Visited a start-up that writes navigation software for warehouse vehicles. They need a small two-wheel-drive robot base, steered by driving its wheels at different speeds, that carries their laser scanner and computer. The first units go to users' warehouses as soon as we can build them, and each batch may bring changes. They expect 50 a year.

What they told me:

- It carries 20 kg of the user's equipment, spread over its top and screwed down.
- Empty, it does 2.3 m/s on a clear, level floor. Laden, 1 m/s is enough.
- It climbs and descends 1:12 ramps, empty and laden, and keeps driving over hollows in the floor.
- It turns on the spot inside a 600 mm circle.
- Its top is no higher than 320 mm. It weighs 20 kg at most, so that one person can lift it.
- It runs four hours on a charge and is charged in place.
- A stop button cuts the drive and bears a 200 N shove. The base comes to rest within 3 m, even if its supply fails.
- Wheel travel is measured to 1 mm or better.
- Floors are indoor and dry, with ordinary dust.
- Users have only hand tools. They must be able to change a wheel, the battery or a circuit board.

Given equipment:

- Scanner: 106 mm square, 116.5 mm high, 0.8 kg, with four M5 threads on a 70 mm square in its foot. It scans 88 mm above its foot and takes 10 W at 10 to 30 V. The scan must lie 150 to 250 mm above the floor, centred on the point the base turns about, with at least four fifths of the circle in view.
- Computer: a 102 mm square board with four M4 clearance holes on a 90 mm square, 12 V, 8 W.

# The design

**What the ramp and the speed ask of a wheel**

I allow 16 kg for the base, so 36 kg or 353 N laden. A 1:12 ramp takes 29 N, rolling at 2% takes 7 N, and pulling away at 0.7 m/s² takes 25 N. On a 170 mm tyre that is 61 N × 0.085 m / 2 = 2.6 N m a wheel. I rate each wheel at 5 N m, with 12 N m peak for sills. 2.3 m/s is 258 rpm.

**Turning about the scanner**

With the axle 85 mm from the tail of a 416 mm deck, the nose corners would sweep a circle of about 680 mm, which is too much. I put the wheels at mid-length, with a castor at nose and tail. The hub faces are then the furthest points, 251 mm from the centre, and the circle is 502 mm.

On the uppermost deck, the scanner would take the middle of the user's space, and the equipment round it would block its view. So there are three decks: battery and drives on the bottom, the scanner in the middle, the user's equipment on top. The lower gap is 64 mm, for a battery that stands 61.2 mm high with its pad and strap. This puts the scan at 211 mm, above the 170 mm tyres and the stop button at 162 mm.

The upper gap is 152 mm. The computer hangs under the top deck, with 12.7 mm of air between its board and the scanner.

Four posts must cross the scan. Thin rods would hide less, but the computer's cables would hang beside them. I use 20 mm slotted profile at x = ±155, y = ±71. Each post hides 8.9°, so 324° stay open. The thickest cable, 5.8 mm, lies inside the 6.2 mm slot and adds no shadow.

**Keeping both tyres on the floor**

Two rigid castors would lift the drive wheels at the foot of a ramp. The front castor is screwed to the deck; the rear one rides on a sprung arm. Driving forward, its wheel touches 186 mm behind the axle, so a 1:12 ramp asks for 186 / 12 = 15.5 mm of rise. The arm gives 19 mm up and 3 mm down.

The spring presses with 17.5 mm × 3.5 N/mm = 61 N, 68 mm from the pivot. At the castor's contact, 136 mm out, that is 31 N, or about 33 N with the arm's weight. A stiffer spring would hold a tall load better but unload the tyres. I estimate that the empty robot keeps 70 N on its two tyres together on the level, 50 N at the ramp's foot and 33 N when it reverses there.

**A motor inside each wheel**

5 N m at 258 rpm is 135 W. A gearmotor of that power is some 150 mm long, and two in line would take 300 of the 358 mm across the bottom deck. A gearless outer-rotor motor fits inside the tyre. Hall sensors alone would give 90 steps a turn, or 5.9 mm of travel. A 1,500-line code disc in the motor cover gives 6,000 counts, or 0.09 mm.

The wound stator is bought: 27 slots, 100.6 mm across, 25 mm long. A gap shear of 12.6 kPa gives 2π × 0.0503² × 0.025 × 12,600 = 5.0 N m. Thirty magnets are bonded into a mild steel ring, which is pressed and knurled into the aluminium shell. A printed comb spaces them. The air gap is 0.7 mm. The shell turns on sealed 6002 and 6003 bearings.

The C45 axle is 16 mm, with an 8 mm bore for the leads and a flat for the torque. With the whole 353 N on one wheel, 33 mm outside the clamp, 11.6 N m on about 290 mm³ gives 40 MPa.

The axle lies in a milled saddle under a cap. Four M6 screws at 4 N m press about 13 kN onto the flat. The 12 N m peak moves that force only 0.9 mm off centre, inside the middle third of the 11.6 mm flat, so the cap stays seated.

**Decks**

All three are aluminium 6061-T6. The bottom one is 4.76 mm thick, because it carries the axles and is tapped M4. Half the laden weight at each wheel, 54 mm outside its saddle's middle, makes 9.5 N m. Even if only a strip as wide as the saddle carries it, less two 6.6 mm holes, the stress is 69 MPa. The upper decks are 3.42 mm thick.

**Made at fifty a year**

At this number, and with changes between batches, I avoid moulds and dies. Decks are laser-cut, so an outline or hole changes with a file. Their open edges get a 0.3 mm chamfer, as people lift the base by them. Shells, covers, carriers and axles are turned; saddles, caps, arm and heat sinks are milled. The tall posts are sawn from stock profile. Tyres, castors, bearings, stators and magnets are bought.

**Power, braking and cables**

Four hours from a 25.9 V, 10 Ah pack (259 Wh) allow 65 W on average. Scanner and computer take 18 W.

At 0.75 N m an ampere, each motor draws 6.7 A rated and 16 A peak. Each has its own driver board on a heat sink screwed to the bottom deck.

Braking 36 kg at 2 m/s² from full speed returns up to 36 × 2 × 2.3 = 166 W. A full pack can't take it, so a 2.2 ohm resistor does: 431 W at 30.8 V. If the supply to the motor contactor dies, the motors brake into the same resistor without firmware.

Motor leads leave through the axle's bore. Three grommets take cables through the middle deck. The scanner's spare cable lies coiled round its foot, below the scan.

**Assembly and service**

Each wheel is built complete with its saddle. The middle deck is built aside with posts, scanner and stop button. The bottom deck gets its castors, wheels, boards and battery; then the middle deck goes on, and the top deck with the computer.

A wheel comes off with its clamp, by four screws under the deck and two plugs. Each board on the bottom deck is freed by four screws from below; where its way out is blocked, the middle deck comes off first, by eight screws. For the battery, the front left short post comes out by two screws.

**Check against the brief**

- 20 kg on top: met for strength. Even on a strip only 142 mm wide, as far as the posts stand apart, 196 N × 0.31 m / 8 = 7.6 N m gives the top deck 27 MPa. With all the weight on one wheel, the bottom deck sees 138 MPa. The alloy yields at about 240 MPa. The load is screwed down through holes of 3.5, 4 and 6 mm. Taken as the same strip between the posts, the top deck sags about 2.3 mm, and its overhanging nose and tail somewhat more.
- 2.3 m/s empty: to be tested. The motor's own voltage is 0.75 × 27.1 = 20.3 V there, and rated current brings the need to about 23.6 V. The pack's nominal 25.9 V covers that, but a flat pack gives 21 V, so the base may be slower near the end of a charge. If it falls short at 21 V, the stators need fewer turns and the drivers more current.
- 1 m/s laden: to be tested; the torque is there.
- 1:12 ramps and hollows: torque and castor travel suffice; grip to be tested. Reversing empty at the foot needs about 16 N from 33 N on the tyres, a friction of 0.5. A dusty ramp may beat it; then the rear spring must be softer, or ballast go over the axle.
- Turning circle: met, 502 of 600 mm.
- Height: met, 284 of 320 mm, over the screw heads.
- Mass: 16 kg by estimate; to be weighed.
- Four hours and charging in place: charging is met by a socket at the deck's edge; running time to be tested.
- Stop: one contact of the button opens the motor contactor and so cuts both drives; to be tested on the first boards. The controlled ramp takes 2.3² / 4 = 1.3 m if the tyres grip. With a dead supply I estimate 2.3 m on the level; to be tested. On a ramp the target is missed: there is no holding brake, so the base creeps on after a controlled stop, and with a dead supply it is only slowed. Before any base goes to a warehouse, each drive wheel must get a tested spring-applied brake that closes after a controlled stop or when the supply dies, brings the base to rest within 3 m on the ramp and holds it there, empty or laden. Laden at 1 m/s, stopping takes 29 + 36 × 1² / (2 × 3) = 35 N, or 1.5 N m a wheel, and more to make up for the brake's delay. It will cost mass, room at the axle and some of the 65 W. Cover and saddle stand only 2.5 mm apart, so the brake's type, its place and the power that holds it open have still to be worked out. The model still lacks these brakes. The middle deck bears the 200 N shove: a short post stands 31 mm from the button, and 6.2 N m on a strip 60 mm wide gives 53 MPa, against the same 240 MPa. The bought button itself is to be tested.
- Travel: met in resolution, 0.09 mm a count; the tyres' rolling radius under load is to be measured.
- Scan: met, 211 mm high where 150 to 250 mm is asked, on the turning centre, nine tenths in view.
- Scanner and computer mountings: met, by four M5 screws on a 70 mm square and four M4 standoffs on a 90 mm square. Each gets its own 12 V, 1 A supply, for 10 W and 8 W.
- Dust: to be tested. The bearings' lips and the cover's spigot are the motor's only seals, the axle's bore stays open round its leads, and the boards lie open between the decks. That suits dry floors, not washing. If dust reaches the code disc, the bore needs a plug round the leads.
- Hand tools: met; wheels, battery and boards are held by screws, plugs and a strap. A motor's sensor board is changed with its wheel.

Two weak spots stay open. There is no parking brake, so until the wheel brakes are in, it must be left on the level. The soft rear spring limits laden acceleration to 0.7 m/s²; a tall load will still press the tail down toward its buffer. I must ask the start-up how high the load's centre of gravity lies, and work out the spring and the acceleration limit for it before release.

design.py (build123d, millimetres) builds the pieces and their assembly, and ends with product, the parts list, where each made piece names the folder of its shop programs. Its other words: bodies: what moves as one, the first standing still; joins: how the copies of a body hold; joints: a tree, each at 0 in the pose drawn; stops: copies that meet at the end of a range; rolls: how it runs on the floor; springs: their two ends; cables: drawn only; order: each copy with the way it comes from, and how far; show: about six seconds of the product at work; along: threaded on before the wire is fixed; carries: the load of its use; yearly: how many are made in a year; spec: the ratings, loads, sizes and flows of such a product; drives: what moves each axis; tools: tool points with their payload. Part 1 of 3:

FILE: design.py
"""Three-deck differential-drive base with a central lidar. The nose points to -y; +x is the robot's left."""
import math

from build123d import *


# ---------------------------------------------------------------- chassis
AXLE_Z = 85
WHEEL_X = 209  # middle of each tyre
BOTTOM_T, DECK_T = 4.76, 3.42
BOTTOM_Z = 56  # upper face of each deck
SHORT_POST_D, SHORT_POST_L = 9.525, 64
TALL_POST_W, TALL_POST_L = 20, 152
MIDDLE_Z = BOTTOM_Z + SHORT_POST_L + DECK_T
TOP_Z = MIDDLE_Z + TALL_POST_L + DECK_T
# Octagons, cut back at the wheels: half length, half nose, x of the ears, x and y of the cut-back's corner
BOTTOM_PLAN = (208, 86, 208, 179, 77)
MIDDLE_PLAN = (201, 84, 201, 178, 73)
TOP_PLAN = (201, 84, 196, 166, 72)
NOSE_R, EAR_R, CUT_BACK_R = 8, 2, 9
EDGE_BREAK = 0.3  # on the decks' and wheels' edges that a hand, the strap or a tyre meets
CLEAR = {3: 3.4, 4: 4.5, 5: 5.5, 6: 6.6}  # clearance holes
PITCH = {3: 0.5, 4: 0.7, 5: 0.8, 6: 1}


def four(x, y, about=(0, 0)):
    """The corners of a rectangle."""
    return [(about[0] + i * x, about[1] + j * y) for j in (-1, 1) for i in (1, -1)]


def polar(r, angle, about=(0, 0)):
    return about[0] + r * math.cos(math.radians(angle)), about[1] + r * math.sin(math.radians(angle))


TALL_POSTS = four(155, 71)
OUTER_POSTS = four(109, 152)
SHORT_POSTS = OUTER_POSTS + TALL_POSTS  # under each tall post a hexagon spacer, whose stud screws into it through the middle deck
POST_THREAD, POST_DRILL = 15, 19  # M5 in the ends of every post
STUD_L, STUD_NECK, STUD_RELIEF = 15, 3.8, 2
POST_PIN_D, POST_PIN_L, POST_PIN_AT = 2.5, 8, (-7.75, 7.75)  # keeps a tall post square to the deck
POST_PIN_SEAT, POST_PIN_HOLE, POST_PIN_DEPTH = 2.48, 2.7, 6
SLOT_W, SLOT_LIP, SLOT_WIDE, SLOT_FLOOR, POST_R, POST_CORE = 6.2, 1.8, 11, 3.9, 1.5, 4.2  # 20 x 20 profile, slot 6

# Top deck: payload holes by diameter, a window and a slot for the user's equipment
TOP_HOLES = {3.5: four(64, 45) + four(24, 45) + four(135, 38), 4: four(106, 38) + [(-7, 50), (7, 50)], 6: [(-112, 56), (112, 56)], 22: [(98, 111)]}
TOP_OPEN_HOLES = {**TOP_HOLES, CLEAR[5]: OUTER_POSTS}  # no screw stands in these
TOP_WINDOW, TOP_WINDOW_Y = (76, 42), 119
TOP_SLOT, TOP_SLOT_Y = (66, 4), 158
MIDDLE_HOLES = {5: four(153, 36), 12: [(114, 52)]}
GROMMETS = [(-75, 102), (-45, 116), (141, -42)]  # lidar supply, computer link, computer supply
GROMMET_HOLE, GROMMET_BORE, GROMMET_D, GROMMET_LIP = 16, 12, 20, 2  # the bore passes each finished lead's board plug

# Axle clamps: a wheel comes off with its clamp, by the four screws under the deck
SADDLE_X, SADDLE_L, SADDLE_W = 155, 42, 50
AXLE_H = AXLE_Z - BOTTOM_Z
SADDLE_H = AXLE_H + 2
SADDLE_BOLTS = four(13, 17)
SADDLE_DOWELS = [(0, -17), (0, 17)]
SADDLE_THREAD, DOWEL_D, DOWEL_L, DOWEL_DEPTH = 13, 4, 12, 9
DOWEL_SEAT, DOWEL_SLIP = 3.98, 4.02  # reamed: tight in the deck, free in the saddle
DOWEL_FLOAT, DOWEL_LEAD = 1, 0.4  # the saddle's second hole is a slot toward the first, which takes up the pitch
CAP_T, CAP_GAP, CAP_CHANNEL = 12, 0.5, 17  # the gap stays open, so that the cap presses on the axle's flat; its screws take 4 N m
CAP_Z = BOTTOM_Z + SADDLE_H + CAP_GAP
BREAK = 0.5  # lead-in chamfers

CASTOR_Y, CASTOR_TURN, CASTOR_TRAIL = 185, 22, 18
CASTOR_D, CASTOR_W, CASTOR_AXLE = 40, 17, 5
CASTOR_PLATE, CASTOR_PLATE_T = (62, 44), 2
CASTOR_HOLES = four(23.5, 15)
CASTOR_RACE, CASTOR_NOTCH, CASTOR_CROWN, CASTOR_FORK, CASTOR_PIN = 31, 34, -8, 21, 7
CASTOR_HUB_Z = CASTOR_D / 2 - BOTTOM_Z
WASHER_T = 0.8

# The rear castor rides on a sprung arm. It rises 19 and drops 3, so the tyres keep the floor in hollows and at the foot of a 1:12 ramp,
# which takes 15.5. It bears 33 N on the level and 46 N there, which leaves the tyres of the empty robot 70 and 50 N,
# and holds the loaded one level on that ramp
REAR_CASTOR_Y, PIVOT_Y, SPRING_Y = 168, 50, 118
ARM_W, ARM_T, ARM_R, ARM_BLEND, ARM_RISE = 24, 14, 3, 8, 8  # the rise in degrees
ARM_Z = BOTTOM_Z + CASTOR_PLATE_T  # its underside, on the castor's plate
PIVOT_Z = ARM_Z + ARM_T / 2
ARM_L, SPRING_ARM = REAR_CASTOR_Y - PIVOT_Y, SPRING_Y - PIVOT_Y
ARM_PILOT, ARM_THREAD = (30, 1), 11  # recess for the castor's race; M4
TAIL_NOTCH_W, TAIL_NOTCH_Y, TAIL_NOTCH_R = 74, 140, 10  # the castor swivels and rises in it; the arm drops onto its edge
ARM_DROP = math.degrees(math.atan(CASTOR_PLATE_T / (TAIL_NOTCH_Y - EDGE_BREAK - PIVOT_Y)))
PIVOT_D, PIVOT_SEAT, PIVOT_PLAY = 6, 5.98, 0.2
BUSH_D, BUSH_L, BUSH_FLANGE, BUSH_T = 8, 8, 12, 1
BLOCK_W, BLOCK_FRONT, BLOCK_BACK, BLOCK_H, BLOCK_R = 40, 22, 8, 18, 2  # ahead of the pivot and behind it
FORK_W, FORK_DEPTH, FORK_R = ARM_W + 2 * BUSH_T + PIVOT_PLAY, 10, 3.5
BLOCK_SCREWS, BLOCK_THREAD = [(-14, -16), (14, -16)], 14  # M5
SPRING_D, SPRING_WIRE, SPRING_COILS, SPRING_FREE, SPRING_FITTED = 19, 1.8, 6, 47.5, 30  # 3.5 N/mm: 61 N as fitted, 94 N at the buffer
SPRING_SEAT, SPRING_HOLE, SEAT_SHIFT = (20, 2), 11, 0.5  # both lie a little aft, as the arm swings forward along the post
SPRING_Z = ARM_Z + ARM_T - SPRING_SEAT[1]
STEM_D, GUIDE_D, SPRING_HEAD, BUFFER_T = 8, 14, (21, 3), 3
STEM_THREAD, STEM_DRILL = 22, 26  # M5: the screw is long enough to catch while the spring is still free
BUFFER_Z = PIVOT_Z + (SPRING_ARM + GUIDE_D / 2) * math.tan(math.radians(ARM_RISE)) + (SPRING_Z - PIVOT_Z) / math.cos(math.radians(ARM_RISE))

# Battery: charged in place; to change it, the front left short post comes out by its two screws
BATTERY, BATTERY_AT, PAD_T = (172, 90, 58), (45, -96), 2
STRAP_W, STRAP_T, STRAP_SLOT = 32, 1.2, 5
CHARGE_AT, CHARGE_D, CHARGE_L, CHARGE_TIP = (-152, -112), 8, 46, (7, 7)  # in-line socket for the charger's 5.5 x 2.5 plug
CLIP_W, CLIP_T, CLIP_REACH, CLIP_END, CLIP_GAP = 10, 1.2, 12, 17, 0.2
CLIP_AT = (CHARGE_AT[0], CHARGE_AT[1] - 9)
CLIP_SCREW = (CLIP_AT[0] + CLIP_REACH, CLIP_AT[1])

# Brake resistor, cooled by the bottom deck
RESISTOR, RESISTOR_AT, RESISTOR_FOOT, RESISTOR_PITCH, RESISTOR_LEADS = (60, 30, 15), (-88, 8), (80, 2), 71, 18

# The stop button stands upright in the open gap over the middle deck's tail, for a palm from behind or the side, 26 inside the outline
STOP_AT, STOP_HOLE = (-78, 149), 22.3
# Main switch, on a bracket inside the tail
BRACKET_T, BRACKET_R, BRACKET_AT, BRACKET_W, BRACKET_H, BRACKET_FOOT = 2.66, 3, (66, 176), 50, 52, 30
BRACKET_HOLES = [(-16, -19), (16, -19)]
SWITCH_H, SWITCH_CUT = 32, (28.7, 22)  # the rocker's 28.5, and 0.2 for a panel over 1.5

# Boards: size, middle, and plugs as (kind, x, y, angle). Each comes out on its standoffs or sink, by four screws under the deck
BOARD_T, BOARD_R, BOARD_HOLE, BOARD_INSET, BOARD_LIFT = 1.6, 3, 3.2, 4.5, 8
BOARD_Z = BOTTOM_Z + BOARD_LIFT
POWER_SIZE, POWER_AT = (92, 80), (-95, -72)
CONTROL_SIZE, CONTROL_AT = (72, 52), (0, 0)
DRIVER_SIZE, DRIVERS_AT = (90, 72), [(68, 82), (-68, 82)]
# Sockets of one kind carry the same voltages on the same poles, so a lead that fits can't do harm
POWER_PLUGS = {"J1": ("XT60", 37, -18, 90), "J2": ("XT30", 30, 32, 0), "J3": ("XT30", 14, 32, 0), "J4": ("XH2", -30, 34, 0), "J5": ("XH4", -17, 34, 0),
               "J6": ("XH3", -40, -11, 90), "J7": ("XH3", -40, -23.5, 90), "J8": ("XH6", -40, 12, 90), "J9": ("VH2", -14, -34, 0), "J10": ("Brake", 40, 17, 90)}
CONTROL_PLUGS = {"J1": ("XH6", -30, 0, 90), "J2": ("XH5", 16, 20, 0), "J3": ("XH5", -16, 20, 0), "J4": ("PH4", 30, 0, 90)}
DRIVER_PLUGS = {"J1": ("XT30", 38, -12, 90), "J2": ("Phase", -10, -28, 0), "J3": ("XH8", -39, 12, 90), "J4": ("XH5", 26, 30, 0)}
XH_POLES = (2, 3, 4, 5, 6, 8)
# Mated plug and socket: length, width, height, poles, pitch
PLUGS = {"XT60": (15.5, 8.1, 24, 2, 7.2), "XT30": (10.2, 5.2, 19, 2, 5), "Phase": (32, 11, 20, 3, 10.16),
         "Brake": (15.2, 8.6, 18, 2, 7.62), "VH2": (7.9, 8.5, 16.5, 2, 3.96), "PH4": (9.9, 4.5, 8, 4, 2),
         **{f"XH{n}": (2.5 * n + 2.4, 5.8, 9.8, n, 2.5) for n in XH_POLES}}
PIN_HOLES = {"XT60": 4.5, "XT30": 1.8, "Phase": 2, "Brake": 1.6, "VH2": 1.7}
FUSE_AT, FUSE_PEG = (20, -15), 2.4
SINK_BASE, SINK_BOSS, THERMAL_T, THERMAL_GAP = 3, 7.5, 1, 0.8  # the board squeezes the pad
SINK_RIDGE, SINK_RIDGE_AT = (36, 18), (-10, -7)  # under the six MOSFETs
COMPUTER_W, COMPUTER_LIFT = 102, 20
COMPUTER_SCREWS = four(45, 45)
COMPUTER_Z = TOP_Z - DECK_T - COMPUTER_LIFT - BOARD_T
COMPUTER_PORTS = [(1, -20), (1, 22), (-1, 22)]  # side and y of Ethernet, supply and link
PORT_H, PORT_PLUG = 7, (11, 8, 26)

# Lidar
LIDAR_W, LIDAR_R, LIDAR_FOOT, LIDAR_WALL = 106, 32, 94, 3
LIDAR_SEAM, LIDAR_SHOULDER, WINDOW_Z0, WINDOW_Z1, LIDAR_H = 30, 48, 54, 104, 116.5
WINDOW_D, WINDOW_SEAM, SCAN_Z = 66, -80, 88  # the seam's angle
FOOT_NOTCH = (8, 6, 4)  # at each corner of the foot
LIDAR_SCREWS = four(35, 35)
LIDAR_PORT_X, LIDAR_PORT_Z, LIDAR_PORT_L = 22, 14, 9  # M12 x 1
M12_NUT_L, M12_PLUG_L = 12, 48
# The spare cable lies round the lidar: middle, radius of the first turn, cable diameter
NET_COIL, NET_R, NET_D = (8, -27), 118, 5.8
SUPPLY_COIL, SUPPLY_R, SUPPLY_D = (12, -24), 100, 5
TAPE_T = 0.8
TIES = [(0, 253), (2, 262), (2, 126), (3, 144)]  # tall post, height
BUNDLE_TIE_Z, COIL_TIE_ANGLE = 143, 168

# ---------------------------------------------------------------- hub motor
# z runs outward along the axle from the tyre's middle, +x is up. What lies inside the shell
TYRE_R, TYRE_HALF, TREAD_ROWS, TREAD_DEPTH = 85, 24, 48, 1.3
SEAT_R, SEAT_HALF, RIM_R, RIM_Z = 66, 20.5, 67.5, 25
TYRE_BORE_R = 63  # as moulded: stretched 4.8% onto its seat, it holds about 40 N m
FACE_R, FACE_Z, TRIM_R, TRIM_Z = 53.5, 36, 51, 34
TRIM_T, STAR_T, STAR_HUB, STAR_BORE, SPOKE_W = 1, 1.52, 26, 18, 3.5
IRON_R, IRON_T, IRON_Z0, IRON_Z1 = 57, 3, -10, 18
REGISTER_R = IRON_R + 0.5  # the cover's seat: the back iron and its knurl pass it without touching
POLES, MAGNET_T, MAGNET_ARC, AIR_GAP, GLUE = 30, 3, 10.4, 0.7, 0.05
COMB_FINGER, COMB_TIP, COMB_PLAY = 1.2, 3, 0.2  # its fingers space the magnets while the glue sets, and stay in
SLOTS, STACK_Z0, STACK_Z1, TOOTH_W = 27, -7.5, 17.5, 4.4
STATOR_R = IRON_R - IRON_T - MAGNET_T - AIR_GAP
CARRIER_R, CARRIER_Z0, CARRIER_FLANGE, CARRIER_BORE = 28, -12, 31, 20
CARRIER_HOLES, CARRIER_HOLE_D = [polar(19.5, 30 + 60 * k) for k in range(6)], 10
# The cross pin stands out of the carrier into the stack's keyway, and so times the teeth to the Hall board within 3 electrical degrees.
# The stack slides down a free pilot and finds the pin before the press begins
PIN_D, PIN_L, PIN_Z, PIN_OUT = 5, 50, 8, 2.5
KEYWAY_W, KEYWAY_DEPTH, PILOT_PLAY = 5.2, 3, 0.1
# Interference on the diameter. The back iron is knurled as well, as the warm shell grows away from it; the carrier is shrunk on and pinned while hot
RING_PRESS, CARRIER_PRESS, BEARING_PRESS = 0.1, 0.04, 0.02
STACK_PRESS = 0.04  # light, as the warm carrier grows into the keyed stack
JOURNAL_PLAY = 0.01  # the inner rings stand still under their load, and slide on
OUTER_BEARING, OUTER_BEARING_Z = (15, 32, 9, 20.4), 22.5  # 6002: bore, outside, width, inner ring
INNER_BEARING, INNER_BEARING_Z = (17, 35, 10, 22.8), -28.5  # 6003
RELIEF_R, RELIEF = 13.5, 0.7
COVER_T, COVER_HUB_Z, COVER_LIP_R = 3.5, -30.5, 15
COVER_Z = -SEAT_HALF - COVER_T
COLLAR_Z = INNER_BEARING_Z + INNER_BEARING[2]  # also the cover's inner face
SPIGOT_Z, SPIGOT_WALL = 4 - SEAT_HALF, 2.5
COVER_SCREWS, COVER_THREAD, COVER_DRILL = [polar(61.5, 60 * k) for k in range(6)], 10, 13
AXLE_D, AXLE_FLAT, AXLE_BORE, AXLE_END, COLLAR_D, PLAY = 16, 5.5, 8, -79, 22, 0.04
AXLE_SHOULDER = SADDLE_X + SADDLE_L / 2 - WHEEL_X
CLIP_GROOVE, CLIP_SLOT = 16.2, 1.1  # DIN 471 17 x 1
WAVE_SEAT, WAVE_H, END_FLOAT = 17, 0.9, 0.25  # the washer is 1.7 high when free; its seat's shoulder stops a side load before it goes flat
LEAD_SLOT_W, LEAD_SLOT_Z0, LEAD_SLOT_Z1 = 6.35, -25, -12.6
HALL_R0, HALL_R1, HALL_ANGLE = 15, 54, 78
HALL_PLUG, HALL_PLUG_R = (6.3, 10, 2.9), 26  # JST SH, mated; its plug passes the axle's bore and slot edgewise
HALL_SCREWS, HALL_THREAD, HALL_DRILL = [polar(24, a) for a in (-60, 60)], 6, 8.5
CODE_DISC, CODE_RECESS = (72, 88, 1.5), 0.5  # its face lies 1.8 from the encoder, which reads from 1 to 2.5

UP = (Align.CENTER, Align.CENTER, Align.MIN)
DOWN = (Align.CENTER, Align.CENTER, Align.MAX)


def board_holes(size, about=(0, 0)):
    return four(size[0] / 2 - BOARD_INSET, size[1] / 2 - BOARD_INSET, about)


def about(points, middle):
    return [(middle[0] + x, middle[1] + y) for x, y in points]


SIDES = (1, -1)
CLAMP_BOLTS = [p for s in SIDES for p in about(SADDLE_BOLTS, (s * SADDLE_X, 0))]
CLAMP_DOWELS = [p for s in SIDES for p in about(SADDLE_DOWELS, (s * SADDLE_X, 0))]
CASTOR_SCREWS = about(CASTOR_HOLES, (0, -CASTOR_Y))
ARM_TAPS = about(CASTOR_HOLES, (0, ARM_L))
PIVOT_SCREWS = about(BLOCK_SCREWS, (0, PIVOT_Y))
POST_PINS = about(TALL_POSTS, POST_PIN_AT)
BRACKET_SCREWS = about(BRACKET_HOLES, BRACKET_AT)
RESISTOR_SCREWS = about([(s * RESISTOR_PITCH / 2, 0) for s in SIDES], RESISTOR_AT)
STANDOFFS = board_holes(POWER_SIZE, POWER_AT) + board_holes(CONTROL_SIZE, CONTROL_AT)
BOARD_SCREWS = STANDOFFS + [p for at in DRIVERS_AT for p in board_holes(DRIVER_SIZE, at)]
BOTTOM_TAPS = CASTOR_SCREWS + BRACKET_SCREWS + RESISTOR_SCREWS + [CLIP_SCREW]  # M4


# ---------------------------------------------------------------- chassis pieces
def deck_plan(half, nose, ear, back_x, back_y):
    quarter = [(nose, -half, NOSE_R), (ear, ear - half - nose, EAR_R), (back_x, -back_y, CUT_BACK_R)]
    side = quarter + [(x, -y, r) for x, y, r in reversed(quarter)]
    corners = side + [(-x, -y, r) for x, y, r in side]
    with BuildSketch() as plan:
        Polygon(*[c[:2] for c in corners], align=None)
        for x, y, r in corners:
            fillet(plan.vertices().sort_by_distance((x, y, 0))[0], r)
    return plan.sketch


def open_rims(face, open_holes):
    """A deck's outline, its openings, and those of its round holes that no screw head or grommet covers."""
    middles = [Vector(x, y, face.center().Z) for places in open_holes.values() for x, y in places]
    is_open = lambda wire: len(wire.edges()) > 1 or any((wire.edge().arc_center - middle).length < 0.1 for middle in middles)
    return [face.outer_wire(), *filter(is_open, face.inner_wires())]


def open_edges(deck, open_holes):
    """The edges of those rims, above and below."""
    return [edge for face in deck.faces().filter_by(Axis.Z) for rim in open_rims(face, open_holes) for edge in rim.edges()]


def bottom_blank():
    """The bottom deck without its tapped and reamed holes."""
    plan = deck_plan(*BOTTOM_PLAN)
    with BuildSketch() as blank:
        add(plan)
        with Locations((0, -BOTTOM_PLAN[0])):  # the front castor's head hangs through it
            SlotCenterToCenter(2 * (BOTTOM_PLAN[0] - CASTOR_Y), CASTOR_NOTCH, rotation=90, mode=Mode.SUBTRACT)
        with Locations((0, BOTTOM_PLAN[0])):
            RectangleRounded(TAIL_NOTCH_W, 2 * (BOTTOM_PLAN[0] - TAIL_NOTCH_Y), TAIL_NOTCH_R, mode=Mode.SUBTRACT)
        fillet(blank.vertices().group_by(Axis.Y)[-1].filter_by_position(Axis.X, -TAIL_NOTCH_W / 2 - 1, TAIL_NOTCH_W / 2 + 1), NOSE_R)
        with Locations(BATTERY_AT), GridLocations(0, BATTERY[1] + STRAP_SLOT, 1, 2):
            SlotOverall(STRAP_W + STRAP_SLOT + 1, STRAP_SLOT, mode=Mode.SUBTRACT)
        for size, places in ((3, BOARD_SCREWS), (5, SHORT_POSTS + PIVOT_SCREWS + [(0, SPRING_Y)]), (6, CLAMP_BOLTS)):
            with Locations(*places):
                Circle(CLEAR[size] / 2, mode=Mode.SUBTRACT)
    return blank.sketch


def make_bottom_deck():
    blank = bottom_blank()
    with BuildPart() as deck:
        extrude(blank, amount=BOTTOM_T)
        chamfer(open_edges(deck, {}), EDGE_BREAK)
        with Locations(*BOTTOM_TAPS):
            Hole(4 / 2)
        with Locations(*[(x, y, BOTTOM_T) for x, y in CLAMP_DOWELS]):
            CounterSinkHole(DOWEL_SEAT / 2, DOWEL_D / 2 + DOWEL_LEAD, counter_sink_angle=90)
    return deck.part


def middle_blank():
    """The middle deck without its reamed holes."""
    plan = deck_plan(*MIDDLE_PLAN)
    with BuildSketch() as blank:
        add(plan)
        for d, places in [(CLEAR[5], SHORT_POSTS + LIDAR_SCREWS), (GROMMET_HOLE, GROMMETS), (STOP_HOLE, [STOP_AT]), *MIDDLE_HOLES.items()]:
            with Locations(*places):
                Circle(d / 2, mode=Mode.SUBTRACT)
    return blank.sketch


def make_middle_deck():
    blank = middle_blank()
    with BuildPart() as deck:
        extrude(blank, amount=DECK_T)
        chamfer(open_edges(deck, MIDDLE_HOLES), EDGE_BREAK)
        with Locations(*POST_PINS):
            Hole(POST_PIN_SEAT / 2)
    return deck.part


def top_blank():
    plan = deck_plan(*TOP_PLAN)
    with BuildSketch() as blank:
        add(plan)
        with Locations((0, TOP_WINDOW_Y)):
            RectangleRounded(*TOP_WINDOW, 2, mode=Mode.SUBTRACT)
        with Locations((0, TOP_SLOT_Y)):
            SlotOverall(*TOP_SLOT, mode=Mode.SUBTRACT)
        for d, places in [(CLEAR[5], SHORT_POSTS), (CLEAR[4], COMPUTER_SCREWS), *TOP_HOLES.items()]:
            with Locations(*places):
                Circle(d / 2, mode=Mode.SUBTRACT)
    return blank.sketch


def make_top_deck():
    blank = top_blank()
    with BuildPart() as deck:
        extrude(blank, amount=DECK_T)
        chamfer(open_edges(deck, TOP_OPEN_HOLES), EDGE_BREAK)
    return deck.part


def blind_hole(d, depth, full_d=0, full_depth=0, point=118):
    """A drilled hole along -z with its point, and a thread or a reamed length at its mouth."""
    tip = depth + d / 2 / math.tan(math.radians(point / 2))
    mouth = [(full_d / 2, 0), (full_d / 2, -full_depth), (d / 2, -full_depth)] if full_d else [(d / 2, 0)]
    return turned([(0, 0), *mouth, (d / 2, -depth), (0, -tip)])


def tapped_hole(m, thread, depth):
    return blind_hole(m - PITCH[m], depth, m, thread)


def turned(outline):
    """A body of revolution about z from its outline (r, z)."""
    with BuildPart(mode=Mode.PRIVATE) as body:
        with BuildSketch(Plane.XZ):
            Polygon(*outline, align=None)
        revolve(axis=Axis.Z)
    return body.part


def post_section():
    half, lip = TALL_POST_W / 2, TALL_POST_W / 2 - SLOT_LIP
    side = [(half + 1, SLOT_W / 2), (lip, SLOT_W / 2), (lip, SLOT_WIDE / 2), (SLOT_WIDE / 2 + 1.2, SLOT_WIDE / 2), (SLOT_FLOOR, SLOT_FLOOR - 1.2)]
    with BuildSketch() as section:
        RectangleRounded(TALL_POST_W, TALL_POST_W, POST_R)
        with PolarLocations(0, 4):
            Polygon(*side, *[(x, -y) for x, y in reversed(side)], align=None, mode=Mode.SUBTRACT)
        Circle(POST_CORE / 2, mode=Mode.SUBTRACT)
    return section.sketch


def make_tall_post():
    section, pin_hole = post_section(), blind_hole(POST_PIN_HOLE, POST_PIN_DEPTH)
    with BuildPart() as post:
        extrude(section, amount=TALL_POST_L)
        with Locations((0, 0, 0), (0, 0, TALL_POST_L)):
            Cylinder(5 / 2, 2 * POST_THREAD, mode=Mode.SUBTRACT)
        with Locations(Location((*POST_PIN_AT, 0), (180, 0, 0))):
            add(pin_hole, mode=Mode.SUBTRACT)
    return post.part


def make_short_post():
    hole = tapped_hole(5, POST_THREAD, POST_DRILL)
    with BuildPart() as post:
        Cylinder(SHORT_POST_D / 2, SHORT_POST_L, align=UP)
        chamfer(post.edges().filter_by(GeomType.CIRCLE), BREAK)
        with Locations(Pos(0, 0, SHORT_POST_L), Rot(180, 0, 0)):
            add(hole, mode=Mode.SUBTRACT)
    return post.part


STUD = [(5 / 2 - BREAK, SHORT_POST_L + STUD_L), (5 / 2, SHORT_POST_L + STUD_L - BREAK), (5 / 2, SHORT_POST_L)]


def make_deck_spacer():
    neck = SHORT_POST_L + STUD_RELIEF
    stud = turned([(0, SHORT_POST_L + STUD_L), *STUD[:2], (5 / 2, neck), (STUD_NECK / 2, neck), (STUD_NECK / 2, SHORT_POST_L), (0, SHORT_POST_L)])
    hole = tapped_hole(5, POST_THREAD, POST_DRILL)
    with BuildPart() as spacer:
        with BuildSketch():
            RegularPolygon(SHORT_POST_D / 2, 6, major_radius=False)
        extrude(amount=SHORT_POST_L)
        add(stud)
        with Locations(Rot(180, 0, 0)):
            add(hole, mode=Mode.SUBTRACT)
    return spacer.part


def make_axle_saddle():
    dowel_hole = blind_hole(DOWEL_D - 0.2, DOWEL_DEPTH + 1, DOWEL_SLIP, DOWEL_DEPTH)
    bore = turned([(0, -SADDLE_L / 2), (AXLE_D / 2, -SADDLE_L / 2), (AXLE_D / 2, SADDLE_L / 2 - 0.3), (AXLE_D / 2 + 0.3, SADDLE_L / 2), (0, SADDLE_L / 2)])
    with BuildPart() as saddle:
        with BuildSketch():
            RectangleRounded(SADDLE_L, SADDLE_W, 3)
        extrude(amount=SADDLE_H)
        with Locations(Location((0, 0, AXLE_H), (0, 90, 0))):
            add(bore, mode=Mode.SUBTRACT)
        with Locations(*SADDLE_BOLTS):
            Hole((6 - PITCH[6]) / 2)
            with Locations((0, 0, 0), (0, 0, SADDLE_H)):  # M6 from below and from above
                Cylinder(6 / 2, 2 * SADDLE_THREAD, mode=Mode.SUBTRACT)
        with Locations(*[Location((x, y, 0), (180, 0, 0)) for x, y in SADDLE_DOWELS]):
            add(dowel_hole, mode=Mode.SUBTRACT)
        with BuildSketch():
            with Locations(SADDLE_DOWELS[1]):
                SlotCenterToCenter(DOWEL_FLOAT, DOWEL_SLIP, rotation=90)
        extrude(amount=DOWEL_DEPTH, mode=Mode.SUBTRACT)
        mouths = [w for w in saddle.faces().sort_by(Axis.Z)[0].inner_wires() if abs(w.bounding_box().center().X) < DOWEL_D]
        chamfer([e for w in mouths for e in w.edges()], DOWEL_LEAD)
    return saddle.part


CAP_RELIEF = AXLE_Z + AXLE_FLAT - CAP_Z


def make_axle_cap():
    with BuildPart() as cap:
        with BuildSketch():
            RectangleRounded(SADDLE_L, SADDLE_W, 3)
        extrude(amount=CAP_T)
        Box(SADDLE_L, CAP_CHANNEL, CAP_RELIEF, align=UP, mode=Mode.SUBTRACT)
        with Locations(*SADDLE_BOLTS):
            Hole(CLEAR[6] / 2)
    return cap.part


def arm_plan():
    """The pivot lies on y = 0."""
    with BuildSketch() as plan:
        with Locations((0, -ARM_T / 2)):
            RectangleRounded(ARM_W, ARM_L, ARM_R, align=(Align.CENTER, Align.MIN))
        with Locations((0, ARM_L)):
            RectangleRounded(*CASTOR_PLATE, ARM_R)
        fillet([plan.vertices().sort_by_distance((s * ARM_W / 2, ARM_L - CASTOR_PLATE[1] / 2, 0))[0] for s in SIDES], ARM_BLEND)
    return plan.sketch


def make_castor_arm():
    plan = arm_plan()
    with BuildPart() as arm:
        extrude(plan, amount=ARM_T)
        with Locations((0, SPRING_ARM + SEAT_SHIFT, ARM_T)):
            CounterBoreHole(SPRING_HOLE / 2, SPRING_SEAT[0] / 2, SPRING_SEAT[1])
        with Locations((0, ARM_L)):
            Cylinder(ARM_PILOT[0] / 2, ARM_PILOT[1], align=UP, mode=Mode.SUBTRACT)
        with Locations(*ARM_TAPS):
            Hole((4 - PITCH[4]) / 2)
            Cylinder(4 / 2, ARM_THREAD, align=UP, mode=Mode.SUBTRACT)
        with Locations(*[Location((s * ARM_W / 2, 0, ARM_T / 2), (0, 90 * s, 0)) for s in SIDES]):
            CounterSinkHole(BUSH_D / 2, BUSH_D / 2 + BREAK, counter_sink_angle=90)
    return arm.part


def block_plan():
    """The pivot lies on y = 0."""
    with BuildSketch() as plan:
        with Locations((0, -BLOCK_FRONT)):
            RectangleRounded(BLOCK_W, BLOCK_FRONT + BLOCK_BACK, BLOCK_R, align=(Align.CENTER, Align.MIN))
        with Locations((0, -FORK_DEPTH)):
            RectangleRounded(FORK_W, BLOCK_W, FORK_R, align=(Align.CENTER, Align.MIN), mode=Mode.SUBTRACT)
        chamfer([plan.vertices().sort_by_distance((s * FORK_W / 2, BLOCK_BACK, 0))[0] for s in SIDES], 2 * BREAK)
    return plan.sketch


def make_pivot_block():
    plan = block_plan()
    with BuildPart() as block:
        extrude(plan, amount=BLOCK_H)
        with Locations(*BLOCK_SCREWS):
            Hole((5 - PITCH[5]) / 2)
            Cylinder(5 / 2, BLOCK_THREAD, align=UP, mode=Mode.SUBTRACT)
        with Locations(Location((BLOCK_W / 2, 0, PIVOT_Z - BOTTOM_Z), (0, 90, 0))):
            CounterSinkHole(PIVOT_SEAT / 2, PIVOT_D / 2 + BREAK, counter_sink_angle=90)
    return block.part


# z = 0 on the bottom deck
GUIDE_Z, SPRING_TOP = BUFFER_Z + BUFFER_T - BOTTOM_Z, SPRING_Z + SPRING_FITTED - BOTTOM_Z
SPRING_POST_L = SPRING_TOP + SPRING_HEAD[1]
SPRING_POST = [(STEM_D / 2 - 0.3, 0), (STEM_D / 2, 0.3), (STEM_D / 2, GUIDE_Z), (GUIDE_D / 2 - BREAK, GUIDE_Z), (GUIDE_D / 2, GUIDE_Z + BREAK),
               (GUIDE_D / 2, SPRING_TOP), (SPRING_HEAD[0] / 2, SPRING_TOP)]


def make_spring_post():
    body = turned([(0, 0), *SPRING_POST, (SPRING_HEAD[0] / 2, SPRING_POST_L - BREAK), (SPRING_HEAD[0] / 2 - BREAK, SPRING_POST_L), (0, SPRING_POST_L)])
    hole = tapped_hole(5, STEM_THREAD, STEM_DRILL)
    with BuildPart() as post:
        add(body)
        with Locations(Rot(180, 0, 0)):
            add(hole, mode=Mode.SUBTRACT)
    return post.part


def make_castor_spring():
    return ring(SPRING_D - 2 * SPRING_WIRE, SPRING_D, SPRING_FITTED)


def make_arm_buffer():
    return ring(STEM_D + 0.2, GUIDE_D, BUFFER_T)


def make_pivot_bush():
    """z = 0 under its flange; its bore as it is when pressed in."""
    r, bore, end = BUSH_D / 2, PIVOT_D / 2 + 0.03, BUSH_T - BUSH_L
    return turned([(bore, end), (r - 0.3, end), (r, end + BREAK), (r, 0), (BUSH_FLANGE / 2, 0), (BUSH_FLANGE / 2, BUSH_T), (bore + 0.3, BUSH_T), (bore, BUSH_T - 0.3)])


def make_battery_pad():
    with BuildPart() as pad:
        with BuildSketch():
            RectangleRounded(BATTERY[0] - 4, BATTERY[1] - 4, 4)
        extrude(amount=PAD_T)
    return pad.part


def make_switch_bracket():
    """The panel's outer face lies on y = 0, and its foot points to -y."""
    with BuildPart() as bracket:
        with BuildSketch(Plane.YZ) as section:
            Polygon((0, 0), (0, BRACKET_H), (-BRACKET_T, BRACKET_H), (-BRACKET_T, BRACKET_T), (-BRACKET_FOOT, BRACKET_T), (-BRACKET_FOOT, 0), align=None)
            fillet(section.vertices().sort_by_distance((-BRACKET_T, BRACKET_T, 0))[0], BRACKET_R)
            fillet(section.vertices().sort_by_distance((0, 0, 0))[0], BRACKET_R + BRACKET_T)
        extrude(amount=BRACKET_W / 2, both=True)
        fillet(bracket.edges().filter_by(Axis.Y).group_by(Axis.Z)[-1], 4)
        with BuildSketch(Plane.XZ):
            with Locations((0, SWITCH_H)):
                Rectangle(*SWITCH_CUT)
        extrude(amount=BRACKET_FOOT, mode=Mode.SUBTRACT)
        with Locations(*BRACKET_HOLES):
            Hole(CLEAR[4] / 2, BRACKET_T)
    return bracket.part


def make_heat_sink():
    with BuildPart() as sink:
        with BuildSketch():
            RectangleRounded(*DRIVER_SIZE, BOARD_R)
        extrude(amount=SINK_BASE)
        with BuildSketch():
            with Locations(SINK_RIDGE_AT):
                RectangleRounded(*SINK_RIDGE, 2)
        extrude(amount=BOARD_LIFT - THERMAL_GAP)
        with Locations(*board_holes(DRIVER_SIZE)):
            Cylinder(SINK_BOSS / 2, BOARD_LIFT, align=UP)
            Hole(3 / 2)  # M3 right through
    return sink.part


def make_thermal_pad():
    with BuildPart() as pad:
        with BuildSketch():
            RectangleRounded(*SINK_RIDGE, 2)
        extrude(amount=THERMAL_T)
    return pad.part


def bare_board(size, plugs={}):
    """With the large holes of its heavy plugs."""
    with BuildPart() as board:
        with BuildSketch():
            RectangleRounded(*size, BOARD_R)
            with Locations(*board_holes(size)):
                Circle(BOARD_HOLE / 2, mode=Mode.SUBTRACT)
            for kind, x, y, angle in plugs.values():
                if kind in PIN_HOLES:
                    poles, pitch = PLUGS[kind][3:]
                    with Locations(Location((x, y), angle)), GridLocations(pitch, 0, poles, 1):
                        Circle(PIN_HOLES[kind] / 2, mode=Mode.SUBTRACT)
        extrude(amount=BOARD_T)
    return board.part


def make_driver_board():
    return bare_board(DRIVER_SIZE, DRIVER_PLUGS)


def make_power_board():
    blank = bare_board(POWER_SIZE, POWER_PLUGS)
    with BuildPart() as board:
        add(blank)
        with Locations(FUSE_AT):
            Hole(FUSE_PEG / 2)
    return board.part


def make_controller_board():
    return bare_board(CONTROL_SIZE)


# ---------------------------------------------------------------- hub motor pieces
OUTER_BEARING_Z1 = OUTER_BEARING_Z + OUTER_BEARING[2]
SHELL_SEAT_R, COVER_SEAT_R = [(bearing[1] - BEARING_PRESS) / 2 for bearing in (OUTER_BEARING, INNER_BEARING)]  # N7, for 6002 and 6003; the shoulders locate them
SHELL_OUTSIDE = [(SEAT_R - 1, -SEAT_HALF), (SEAT_R, 1 - SEAT_HALF), (SEAT_R, SEAT_HALF), (RIM_R - EDGE_BREAK, SEAT_HALF), (RIM_R, SEAT_HALF + EDGE_BREAK), (RIM_R, RIM_Z), (FACE_R, FACE_Z)]
SHELL_RECESS = [(TRIM_R + EDGE_BREAK, FACE_Z), (TRIM_R, FACE_Z - EDGE_BREAK), (TRIM_R, TRIM_Z)]
COMB_SEAT_R = IRON_R - IRON_T - 1
SHELL_INSIDE = [(REGISTER_R + BREAK, -SEAT_HALF), (REGISTER_R, BREAK - SEAT_HALF), (REGISTER_R, IRON_Z0 - 2), (IRON_R, IRON_Z0 - 1), (IRON_R, IRON_Z1),
                (COMB_SEAT_R, IRON_Z1), (COMB_SEAT_R, OUTER_BEARING_Z),
                (SHELL_SEAT_R + BREAK, OUTER_BEARING_Z), (SHELL_SEAT_R, OUTER_BEARING_Z + BREAK), (SHELL_SEAT_R, OUTER_BEARING_Z1),
                (RELIEF_R, OUTER_BEARING_Z1), (RELIEF_R, OUTER_BEARING_Z1 + RELIEF)]


def make_rotor_shell():
    body = turned([*SHELL_OUTSIDE, *SHELL_RECESS, (0, TRIM_Z), (0, OUTER_BEARING_Z1 + RELIEF), *reversed(SHELL_INSIDE)])
    hole = tapped_hole(4, COVER_THREAD, COVER_DRILL)
    with BuildPart() as shell:
        add(body)
        with Locations(*[Location((x, y, -SEAT_HALF), (180, 0, 0)) for x, y in COVER_SCREWS]):
            add(hole, mode=Mode.SUBTRACT)
    return shell.part


SPIGOT_R = REGISTER_R - PLAY / 2
COVER_OUTSIDE = [(21, COVER_HUB_Z), (27.5, COVER_Z), (RIM_R - 1, COVER_Z), (RIM_R, COVER_Z + 1)]
COVER_SPIGOT = [(SPIGOT_R - BREAK, SPIGOT_Z), (SPIGOT_R, SPIGOT_Z - BREAK), (SPIGOT_R, -SEAT_HALF), (RIM_R, -SEAT_HALF)]
CODE_PILOT_R = CODE_DISC[1] / 2 + GLUE
COVER_BORE = [(IRON_R - SPIGOT_WALL, SPIGOT_Z), (IRON_R - SPIGOT_WALL, COLLAR_Z + CODE_RECESS), (CODE_PILOT_R, COLLAR_Z + CODE_RECESS), (CODE_PILOT_R, COLLAR_Z),
              (COVER_SEAT_R + BREAK, COLLAR_Z), (COVER_SEAT_R, COLLAR_Z - BREAK), (COVER_SEAT_R, INNER_BEARING_Z),
              (COVER_LIP_R, INNER_BEARING_Z), (COVER_LIP_R, COVER_HUB_Z)]


def make_motor_cover():
    body = turned([*COVER_OUTSIDE, *reversed(COVER_SPIGOT), *COVER_BORE])
    with BuildPart() as cover:
        add(body)
        with Locations(*COVER_SCREWS):
            Hole(CLEAR[4] / 2, -2 * COVER_Z)
    return cover.part


def make_back_iron():
    with BuildPart() as ring:
        with Locations((0, 0, IRON_Z0)):
            Cylinder(IRON_R + RING_PRESS / 2, IRON_Z1 - IRON_Z0, align=UP)
            chamfer(ring.edges().filter_by(GeomType.CIRCLE), BREAK)
            Cylinder(IRON_R - IRON_T, IRON_Z1 - IRON_Z0, align=UP, mode=Mode.SUBTRACT)
    return ring.part


CARRIER_SEAT_R, CARRIER_PILOT_R = CARRIER_R + STACK_PRESS / 2, CARRIER_R - PILOT_PLAY / 2
CARRIER_OUTSIDE = [(CARRIER_PILOT_R - BREAK, STACK_Z1), (CARRIER_PILOT_R, STACK_Z1 - BREAK), (CARRIER_PILOT_R, PIN_Z - BREAK), (CARRIER_SEAT_R, PIN_Z - 2 * BREAK),
                   (CARRIER_SEAT_R, STACK_Z0), (CARRIER_FLANGE, STACK_Z0), (CARRIER_FLANGE, CARRIER_Z0)]


def make_stator_carrier():
    body = turned([*CARRIER_OUTSIDE, (CARRIER_BORE / 2 + BREAK, CARRIER_Z0), (CARRIER_BORE / 2, CARRIER_Z0 + BREAK), (CARRIER_BORE / 2, STACK_Z1)])
    hole = tapped_hole(3, HALL_THREAD, HALL_DRILL)
    with BuildPart() as carrier:
        add(body)
        with Locations(*CARRIER_HOLES):
            Hole(CARRIER_HOLE_D / 2)
        with Locations(Location((0, 0, PIN_Z), (0, 90, 0))):
            Hole(PIN_D / 2)
        with Locations(*[Location((x, y, CARRIER_Z0), (180, 0, 0)) for x, y in HALL_SCREWS]):
            add(hole, mode=Mode.SUBTRACT)
    return carrier.part


def axle_step(d, z, next_z):
    """A seat from its chamfered end at z to the shoulder at next_z."""
    return [(d / 2 - 0.3, z), (d / 2, z + math.copysign(0.3, next_z - z)), (d / 2, next_z)]


# Ground seats: diameter, free end, shoulder
INNER_JOURNAL = (INNER_BEARING[0] - JOURNAL_PLAY, AXLE_SHOULDER, COLLAR_Z)
OUTER_JOURNAL = (OUTER_BEARING[0] - JOURNAL_PLAY, OUTER_BEARING_Z1, OUTER_BEARING_Z - END_FLOAT)
CARRIER_JOURNAL = (CARRIER_BORE + CARRIER_PRESS, OUTER_BEARING_Z - WAVE_H, CARRIER_Z0)
AXLE_INNER_END = [*axle_step(AXLE_D - PLAY, AXLE_END, AXLE_SHOULDER), *axle_step(*INNER_JOURNAL), (COLLAR_D / 2, COLLAR_Z)]
AXLE_OUTER_END = [*axle_step(*OUTER_JOURNAL), (WAVE_SEAT / 2, OUTER_JOURNAL[2]), (WAVE_SEAT / 2, CARRIER_JOURNAL[1]), *axle_step(*CARRIER_JOURNAL), (COLLAR_D / 2, CARRIER_Z0)]
AXLE_BORE_DEPTH = CARRIER_Z0 - 4 - AXLE_END


def make_axle():
    body = turned([(0, AXLE_END + AXLE_BORE / 2 + BREAK), (AXLE_BORE / 2 + BREAK, AXLE_END), *AXLE_INNER_END, *reversed(AXLE_OUTER_END), (0, OUTER_BEARING_Z1)])
    bore = blind_hole(AXLE_BORE, AXLE_BORE_DEPTH)
    with BuildPart() as axle:
        add(body)
        with BuildSketch(Plane.XY.offset(INNER_BEARING_Z)):  # circlip groove
            Circle(COLLAR_D / 2)
            Circle(CLIP_GROOVE / 2, mode=Mode.SUBTRACT)
        extrude(amount=-CLIP_SLOT, mode=Mode.SUBTRACT)
        with Locations(Location((0, 0, AXLE_END), (180, 0, 0))):
            add(bore, mode=Mode.SUBTRACT)
        with Locations((AXLE_FLAT, 0, AXLE_END)):
            Box(AXLE_D, AXLE_D, AXLE_SHOULDER - AXLE_END, align=(Align.MIN, Align.CENTER, Align.MIN), mode=Mode.SUBTRACT)
        with BuildSketch(Plane.YZ):  # the leads leave here, under the inner bearing
            with Locations((0, (LEAD_SLOT_Z0 + LEAD_SLOT_Z1) / 2)):
                SlotOverall(LEAD_SLOT_Z1 - LEAD_SLOT_Z0, LEAD_SLOT_W, rotation=90)
            with Locations((0, PIN_Z)):
                Circle(PIN_D / 2)
        extrude(amount=COLLAR_D, both=True, mode=Mode.SUBTRACT)
    return axle.part


def make_trim_disc():
    with BuildPart() as disc:
        Cylinder(TRIM_R - 0.5, TRIM_T, align=UP)
    return disc.part


def make_spoke_star():
    with BuildPart() as star:
        with BuildSketch() as plan:
            Circle(STAR_HUB / 2)
            with PolarLocations(0, 3, start_angle=60):
                Rectangle(TRIM_R - 0.5, SPOKE_W, align=(Align.MIN, Align.CENTER))
            fillet(plan.vertices().filter_by(lambda v: math.hypot(v.X, v.Y) < STAR_HUB and abs(v.Y) > 0.1), 3)
            Circle(STAR_BORE / 2, mode=Mode.SUBTRACT)
        extrude(amount=STAR_T)
    return star.part


def make_hall_board():
    with BuildPart() as board:
        with BuildSketch() as plan:
            with BuildLine():
                for r in (HALL_R0, HALL_R1):
                    CenterArc((0, 0), r, -HALL_ANGLE, 2 * HALL_ANGLE)
                for a in (-HALL_ANGLE, HALL_ANGLE):
                    Line(polar(HALL_R0, a), polar(HALL_R1, a))
            make_face()
            with Locations(*HALL_SCREWS):
                Circle(BOARD_HOLE / 2, mode=Mode.SUBTRACT)
        extrude(amount=BOARD_T)
    return board.part


def tyre_section(less=0):
    """Radius along x, width along y; less takes the tread's depth off."""
    r, half = TYRE_R - less, TYRE_HALF - less / 2
    with BuildSketch(mode=Mode.PRIVATE) as section:
        with BuildLine():
            ThreePointArc((r - 5.5, 3.5 - half), (r, 0), (r - 5.5, half - 3.5))
            for s in SIDES:
                RadiusArc((r - 5.5, s * (half - 3.5)), (r - 11, s * half), -s * 6.5)
                Polyline((r - 11, s * half), (RIM_R + 1.5, s * (half - 0.4)), (RIM_R + 0.1, s * SEAT_HALF), (SEAT_R + BREAK, s * SEAT_HALF), (TYRE_BORE_R, s * (SEAT_HALF - 2)), (TYRE_BORE_R, 0))
        make_face()
    return section.sketch


def tread_band(*spans):
    """The tread's skin between pairs of widths."""
    floor = tyre_section(TREAD_DEPTH)
    with BuildSketch(Plane.XZ, mode=Mode.PRIVATE) as band:
        for a, b in spans:
            with Locations((TYRE_R - 10, a)):
                Rectangle(12, b - a, align=Align.MIN)
        add(floor, mode=Mode.SUBTRACT)
    return band.sketch


def make_tyre():
    """One row of the tread, repeated all round and sewn into one skin."""
    section, both, pitch = tyre_section(), lambda *spans: [*spans, *[(-b, -a) for a, b in spans]], 360 / TREAD_ROWS
    rings = tread_band(*both((3.2, 4), (10.2, 11)))
    across = tread_band((-TYRE_HALF - 1, TYRE_HALF + 1))
    sipes = tread_band(*both((1.6, 5.6), (8.6, 12.6), (16, TYRE_HALF + 1)))
    with BuildPart() as row:
        with BuildSketch(Plane.XZ):
            add(section)
        revolve(axis=Axis.Z, revolution_arc=pitch)
        revolve(rings, axis=Axis.Z, revolution_arc=pitch, mode=Mode.SUBTRACT)
        for band, angle, wide in ((across, pitch / 4, 1.4), (sipes, 3 * pitch / 4, 1.2)):
            extrude(band.rotate(Axis.Z, angle), amount=wide / 2, both=True, mode=Mode.SUBTRACT)
    ends = [Plane.XZ, Plane.XZ.rotated((0, 0, pitch))]
    skin = [f for f in row.faces() if all(abs(end.to_local_coords(f.center()).Z) > 0.01 for end in ends)]
    return Solid(Shell([Rot(0, 0, k * pitch) * f for k in range(TREAD_ROWS) for f in skin]))


def make_stator_stack():
    with BuildPart() as stack:
        with BuildSketch(Plane.XY.offset(STACK_Z0)):
            Circle(STATOR_R)
            Circle(STATOR_R - 2, mode=Mode.SUBTRACT)
            with PolarLocations(STATOR_R, SLOTS, start_angle=180 / SLOTS):
                Rectangle(6, 2.2, mode=Mode.SUBTRACT)  # slot mouths
            Circle(CARRIER_R + 6)
            with PolarLocations(CARRIER_R, SLOTS):
                Rectangle(STATOR_R - CARRIER_R - 1, TOOTH_W, align=(Align.MIN, Align.CENTER))
            Circle(CARRIER_R, mode=Mode.SUBTRACT)
        extrude(amount=STACK_Z1 - STACK_Z0)
        chamfer(stack.edges().filter_by(GeomType.CIRCLE).filter_by(lambda e: e.radius < CARRIER_R + 1), BREAK)
        with Locations((CARRIER_R, 0, STACK_Z0)):  # stamped under the first tooth
            Box(2 * KEYWAY_DEPTH, KEYWAY_W, STACK_Z1 - STACK_Z0, align=UP, mode=Mode.SUBTRACT)
    return stack.part


def make_stator_windings():
    stack, middle = STACK_Z1 - STACK_Z0, (STACK_Z0 + STACK_Z1) / 2
    with BuildPart() as coil:
        for r, wide, ends in ((CARRIER_R + 7, 7.8, 3), (STATOR_R - 2.8, 10.8, 4)):
            with BuildSketch(Plane.YZ.offset(r)):
                with Locations((0, middle)):
                    RectangleRounded(wide, stack + 2 * ends, ends)
        loft()
        with Locations((0, 0, middle)):
            Box(2 * STATOR_R, TOOTH_W, stack, mode=Mode.SUBTRACT)
    with BuildPart() as windings:
        with PolarLocations(0, SLOTS):
            add(coil.part)
    return windings.part


def make_magnet():
    outer, half = IRON_R - IRON_T - GLUE, MAGNET_ARC / 2
    with BuildPart() as magnet:
        with BuildSketch(Plane.XY.offset(IRON_Z0)):
            Circle(outer)
            Circle(IRON_R - IRON_T - MAGNET_T, mode=Mode.SUBTRACT)
            Polygon((0, 0), polar(IRON_R, -half), polar(IRON_R, half), align=None, mode=Mode.INTERSECT)
        extrude(amount=IRON_Z1 - IRON_Z0)
    return magnet.part

def make_magnet_comb():
    inner, half, tip = IRON_R - IRON_T - MAGNET_T + COMB_PLAY, COMB_FINGER / 2, IRON_Z0 + 1
    with BuildPart() as finger:
        with BuildSketch(Plane.YZ.offset(inner + 0.1)):
            side = [(half, IRON_Z1), (half, tip + COMB_TIP), (half / 2, tip)]
            Polygon(*side, *[(-y, z) for y, z in reversed(side)], align=None)
        extrude(amount=MAGNET_T - 2 * COMB_PLAY - 0.1, dir=(1, 0, 0))
    with BuildPart() as comb:
        with BuildSketch(Plane.XY.offset(IRON_Z1)):
            Circle(COMB_SEAT_R - COMB_PLAY)
            Circle(inner, mode=Mode.SUBTRACT)
        extrude(amount=OUTER_BEARING_Z - IRON_Z1)
        with PolarLocations(0, POLES, start_angle=180 / POLES):
            add(finger.part)
    return comb.part


def make_hall_plug():
    """A side-entry socket with its keyed plug in it; the wires leave toward -x."""
    long, wide, high = HALL_PLUG
    with BuildPart() as plug:
        Box(long, wide - 1, high - 0.3, align=UP)
        with Locations((1, 0)):
            Box(long - 2, wide, high, align=UP)
    return plug.part


def ring(bore, outside, high):
    with BuildPart() as part:
        Cylinder(outside / 2, high, align=UP)
        Hole(bore / 2)
    return part.part


def make_code_disc():
    return ring(*CODE_DISC)


def make_inner_ring(bore, outside, wide, shoulder):
    return turned([(bore / 2 + 0.3, 0), (shoulder / 2, 0), (shoulder / 2, wide), (bore / 2 + 0.3, wide), (bore / 2, wide - 0.3), (bore / 2, 0.3)])


def make_outer_ring(bore, outside, wide, shoulder):
    """With its balls and two seals, which lie below the faces."""
    r, lip = outside / 2, shoulder / 2 + 0.3
    side = [(lip, 0.4), (r - 2.2, 0.4), (r - 2.2, 0), (r - 0.3, 0), (r, 0.3)]
    return turned(side + [(x, wide - z) for x, z in reversed(side)])


def make_wave_washer():
    thick = 0.25
    rise = (WAVE_H - thick) / 2
    waves = [Edge.make_spline([(*polar(d / 2, a), rise + rise * math.cos(math.radians(3 * a))) for a in range(0, 360, 10)], periodic=True) for d in (WAVE_SEAT + 0.2, 24)]
    with BuildPart() as washer:
        extrude(Face.make_surface_from_curves(*waves), amount=thick, dir=(0, 0, 1))
    return washer.part


def make_circlip():
    r = CLIP_GROOVE / 2
    with BuildPart() as clip:
        with BuildSketch():
            with Locations((0, 0.5)):
                Circle(r + 1.8)
            with Locations((0, -5)):
                Rectangle(10, r, align=(Align.CENTER, Align.MAX))  # lugs
            Circle(r + 3.8, mode=Mode.INTERSECT)
            Circle(r, mode=Mode.SUBTRACT)
            Rectangle(3.3, 2 * r, align=(Align.CENTER, Align.MAX), mode=Mode.SUBTRACT)
            with Locations((-3.3, -9.6), (3.3, -9.6)):
                Circle(0.85, mode=Mode.SUBTRACT)
        extrude(amount=1)
    return clip.part


def make_spring_pin():
    with BuildPart() as pin:
        with Locations((0, 0, -PIN_L / 2)):
            Cylinder(PIN_D / 2, PIN_L)
            chamfer(pin.edges().filter_by(GeomType.CIRCLE), 1, 0.5)
            Cylinder(PIN_D / 2 - 1, PIN_L, mode=Mode.SUBTRACT)
        with Locations((0, -PIN_D / 2, -PIN_L / 2)):
            Box(0.6, PIN_D, PIN_L, mode=Mode.SUBTRACT)
    return pin.part


# ---------------------------------------------------------------- castor: z = 0 under its plate, the wheel trails to -y
def make_castor_plate():
    cup = turned([(CASTOR_PIN / 2, -4), (13, -4), (CASTOR_RACE / 2 - 0.5, 0), (14.5, CASTOR_PLATE_T), (13.5, CASTOR_PLATE_T + 0.6), (12, CASTOR_PLATE_T + 0.6), (9, 0), (CASTOR_PIN / 2, 0)])
    with BuildPart() as plate:
        with BuildSketch():
            RectangleRounded(*CASTOR_PLATE, 4)
            Circle(13, mode=Mode.SUBTRACT)
            with Locations(*CASTOR_HOLES):
                Circle(CLEAR[4] / 2, mode=Mode.SUBTRACT)
        extrude(amount=CASTOR_PLATE_T)
        add(cup)  # upper ball race
    return plate.part


def make_castor_pin():
    r, low = CASTOR_PIN / 2, CASTOR_CROWN - 2.1
    return turned([(0, 2.6), (3, 2.3), (5.5, 1.4), (6.5, 0), (r, 0), (r, low), (5.5, low), (4.5, low - 1.5), (0, low - 1.5)])


def make_castor_fork():
    race = turned([(0, CASTOR_CROWN - 2), (CASTOR_RACE / 2, CASTOR_CROWN - 2), (CASTOR_RACE / 2, CASTOR_CROWN + 1), (13, -4.05), (0, -4.05)])
    eye, outside = (-CASTOR_TRAIL, CASTOR_HUB_Z), CASTOR_FORK + 4
    with BuildPart() as fork:
        with BuildSketch(Plane.YZ):
            Polygon((9, CASTOR_CROWN), (-21, CASTOR_CROWN), (eye[0] - 6, eye[1]), (eye[0] + 5, eye[1] - 3.3), (9, CASTOR_CROWN - 6), align=None)
            with Locations(eye):
                Circle(6)
        extrude(amount=outside / 2, both=True)
        with Locations((0, 0, CASTOR_CROWN - 2)):
            Box(CASTOR_FORK, 4 * CASTOR_TRAIL, CASTOR_D, align=DOWN, mode=Mode.SUBTRACT)
        add(race)
        Hole(CASTOR_PIN / 2 + 0.1, 12)
        with Locations(Location((0, *eye), (0, 90, 0))):
            Cylinder(CASTOR_AXLE / 2, outside + 10)
        for s in SIDES:  # the axle bolt's head and nut
            with BuildSketch(Plane.YZ.offset(s * outside / 2)):
                with Locations(eye):
                    RegularPolygon(4, 6, major_radius=False)
            extrude(amount=s * 4)
    return fork.part


def make_castor_hub():
    side = [(CASTOR_AXLE / 2 + 0.05, CASTOR_FORK / 2 - 0.2), (5, CASTOR_FORK / 2 - 0.2), (12, CASTOR_W / 2 + 0.9), (14, CASTOR_W / 2), (14, 3), (15.5, 3)]
    return turned(side + [(r, -z) for r, z in reversed(side)])


def make_castor_tread():
    r, half = CASTOR_D / 2, CASTOR_W / 2
    with BuildPart() as tread:
        with BuildSketch(Plane.XZ):
            with BuildLine():
                Polyline((r - 3, half), (14, half), (14, 3), (15.5, 3), (15.5, -3), (14, -3), (14, -half), (r - 3, -half))
                ThreePointArc((r - 3, -half), (r, 0), (r - 3, half))
            make_face()
        revolve(axis=Axis.Z)
    return tread.part


# ---------------------------------------------------------------- lidar
def rounded_block(*levels):
    """A block through rounded squares (z, width, corner radius)."""
    with BuildPart(mode=Mode.PRIVATE) as block:
        for z, wide, r in levels:
            with BuildSketch(Plane.XY.offset(z)):
                RectangleRounded(wide, wide, r)
        loft(ruled=True)
    return block.part


LIDAR_ROOM = (LIDAR_W - 2 * LIDAR_WALL, LIDAR_R - LIDAR_WALL)
LIDAR_PORTS = [(k * LIDAR_PORT_X, LIDAR_PORT_Z) for k in (-1, 1, 0)]  # Ethernet, supply, spare


def make_lidar_base():
    outside = rounded_block((0, LIDAR_FOOT, 20), (LIDAR_SEAM - 5, LIDAR_W, LIDAR_R), (LIDAR_SEAM, LIDAR_W, LIDAR_R))
    room = rounded_block((LIDAR_WALL, LIDAR_FOOT - 2 * LIDAR_WALL, 18), (LIDAR_SEAM, *LIDAR_ROOM))
    with BuildPart() as base:
        add(outside)
        with BuildSketch(Plane.XZ.offset(LIDAR_W / 2)):  # connector panel
            with Locations((0, LIDAR_PORT_Z)):
                RectangleRounded(2 * LIDAR_PORT_X + 18, 22, 4)
        extrude(amount=-12)
        add(room, mode=Mode.SUBTRACT)
        with BuildSketch(Plane.XZ.offset(LIDAR_W / 2)):
            with Locations(*LIDAR_PORTS):
                Circle(12 / 2)
        extrude(amount=LIDAR_PORT_L)
        with BuildSketch(Plane.XZ.offset(LIDAR_W / 2)):  # status lights
            with Locations((-14, LIDAR_SEAM - 3)), GridLocations(4, 0, 3, 1):
                Circle(1.2)
        extrude(amount=0.6)
        with Locations(*LIDAR_SCREWS):
            Cylinder(5, 12, align=UP)
            Cylinder(5 / 2, 9, align=UP, mode=Mode.SUBTRACT)
        with PolarLocations(math.hypot(LIDAR_FOOT / 2 - 20, LIDAR_FOOT / 2 - 20) + 20 + FOOT_NOTCH[0] / 4, 4, start_angle=45):
            Box(*FOOT_NOTCH, align=UP, mode=Mode.SUBTRACT)
    return base.part


def make_lidar_collar():
    outside = rounded_block((LIDAR_SEAM, LIDAR_W, LIDAR_R), (LIDAR_SHOULDER - 3, LIDAR_W - 1, LIDAR_R), (LIDAR_SHOULDER - 1, LIDAR_W - 3, LIDAR_R - 1),
                            (LIDAR_SHOULDER, LIDAR_W - 8, LIDAR_R + 2), (WINDOW_Z0 - 1, LIDAR_W - 12, LIDAR_R + 13), (WINDOW_Z0, LIDAR_W - 16, LIDAR_R + 12))  # it blends from square to round
    room = rounded_block((LIDAR_SEAM, *LIDAR_ROOM), (LIDAR_SHOULDER - 4, LIDAR_ROOM[0] - 2, LIDAR_ROOM[1]))
    with BuildPart() as collar:
        add(outside)
        add(room, mode=Mode.SUBTRACT)
        Hole(WINDOW_D / 2 - 2)
    return collar.part
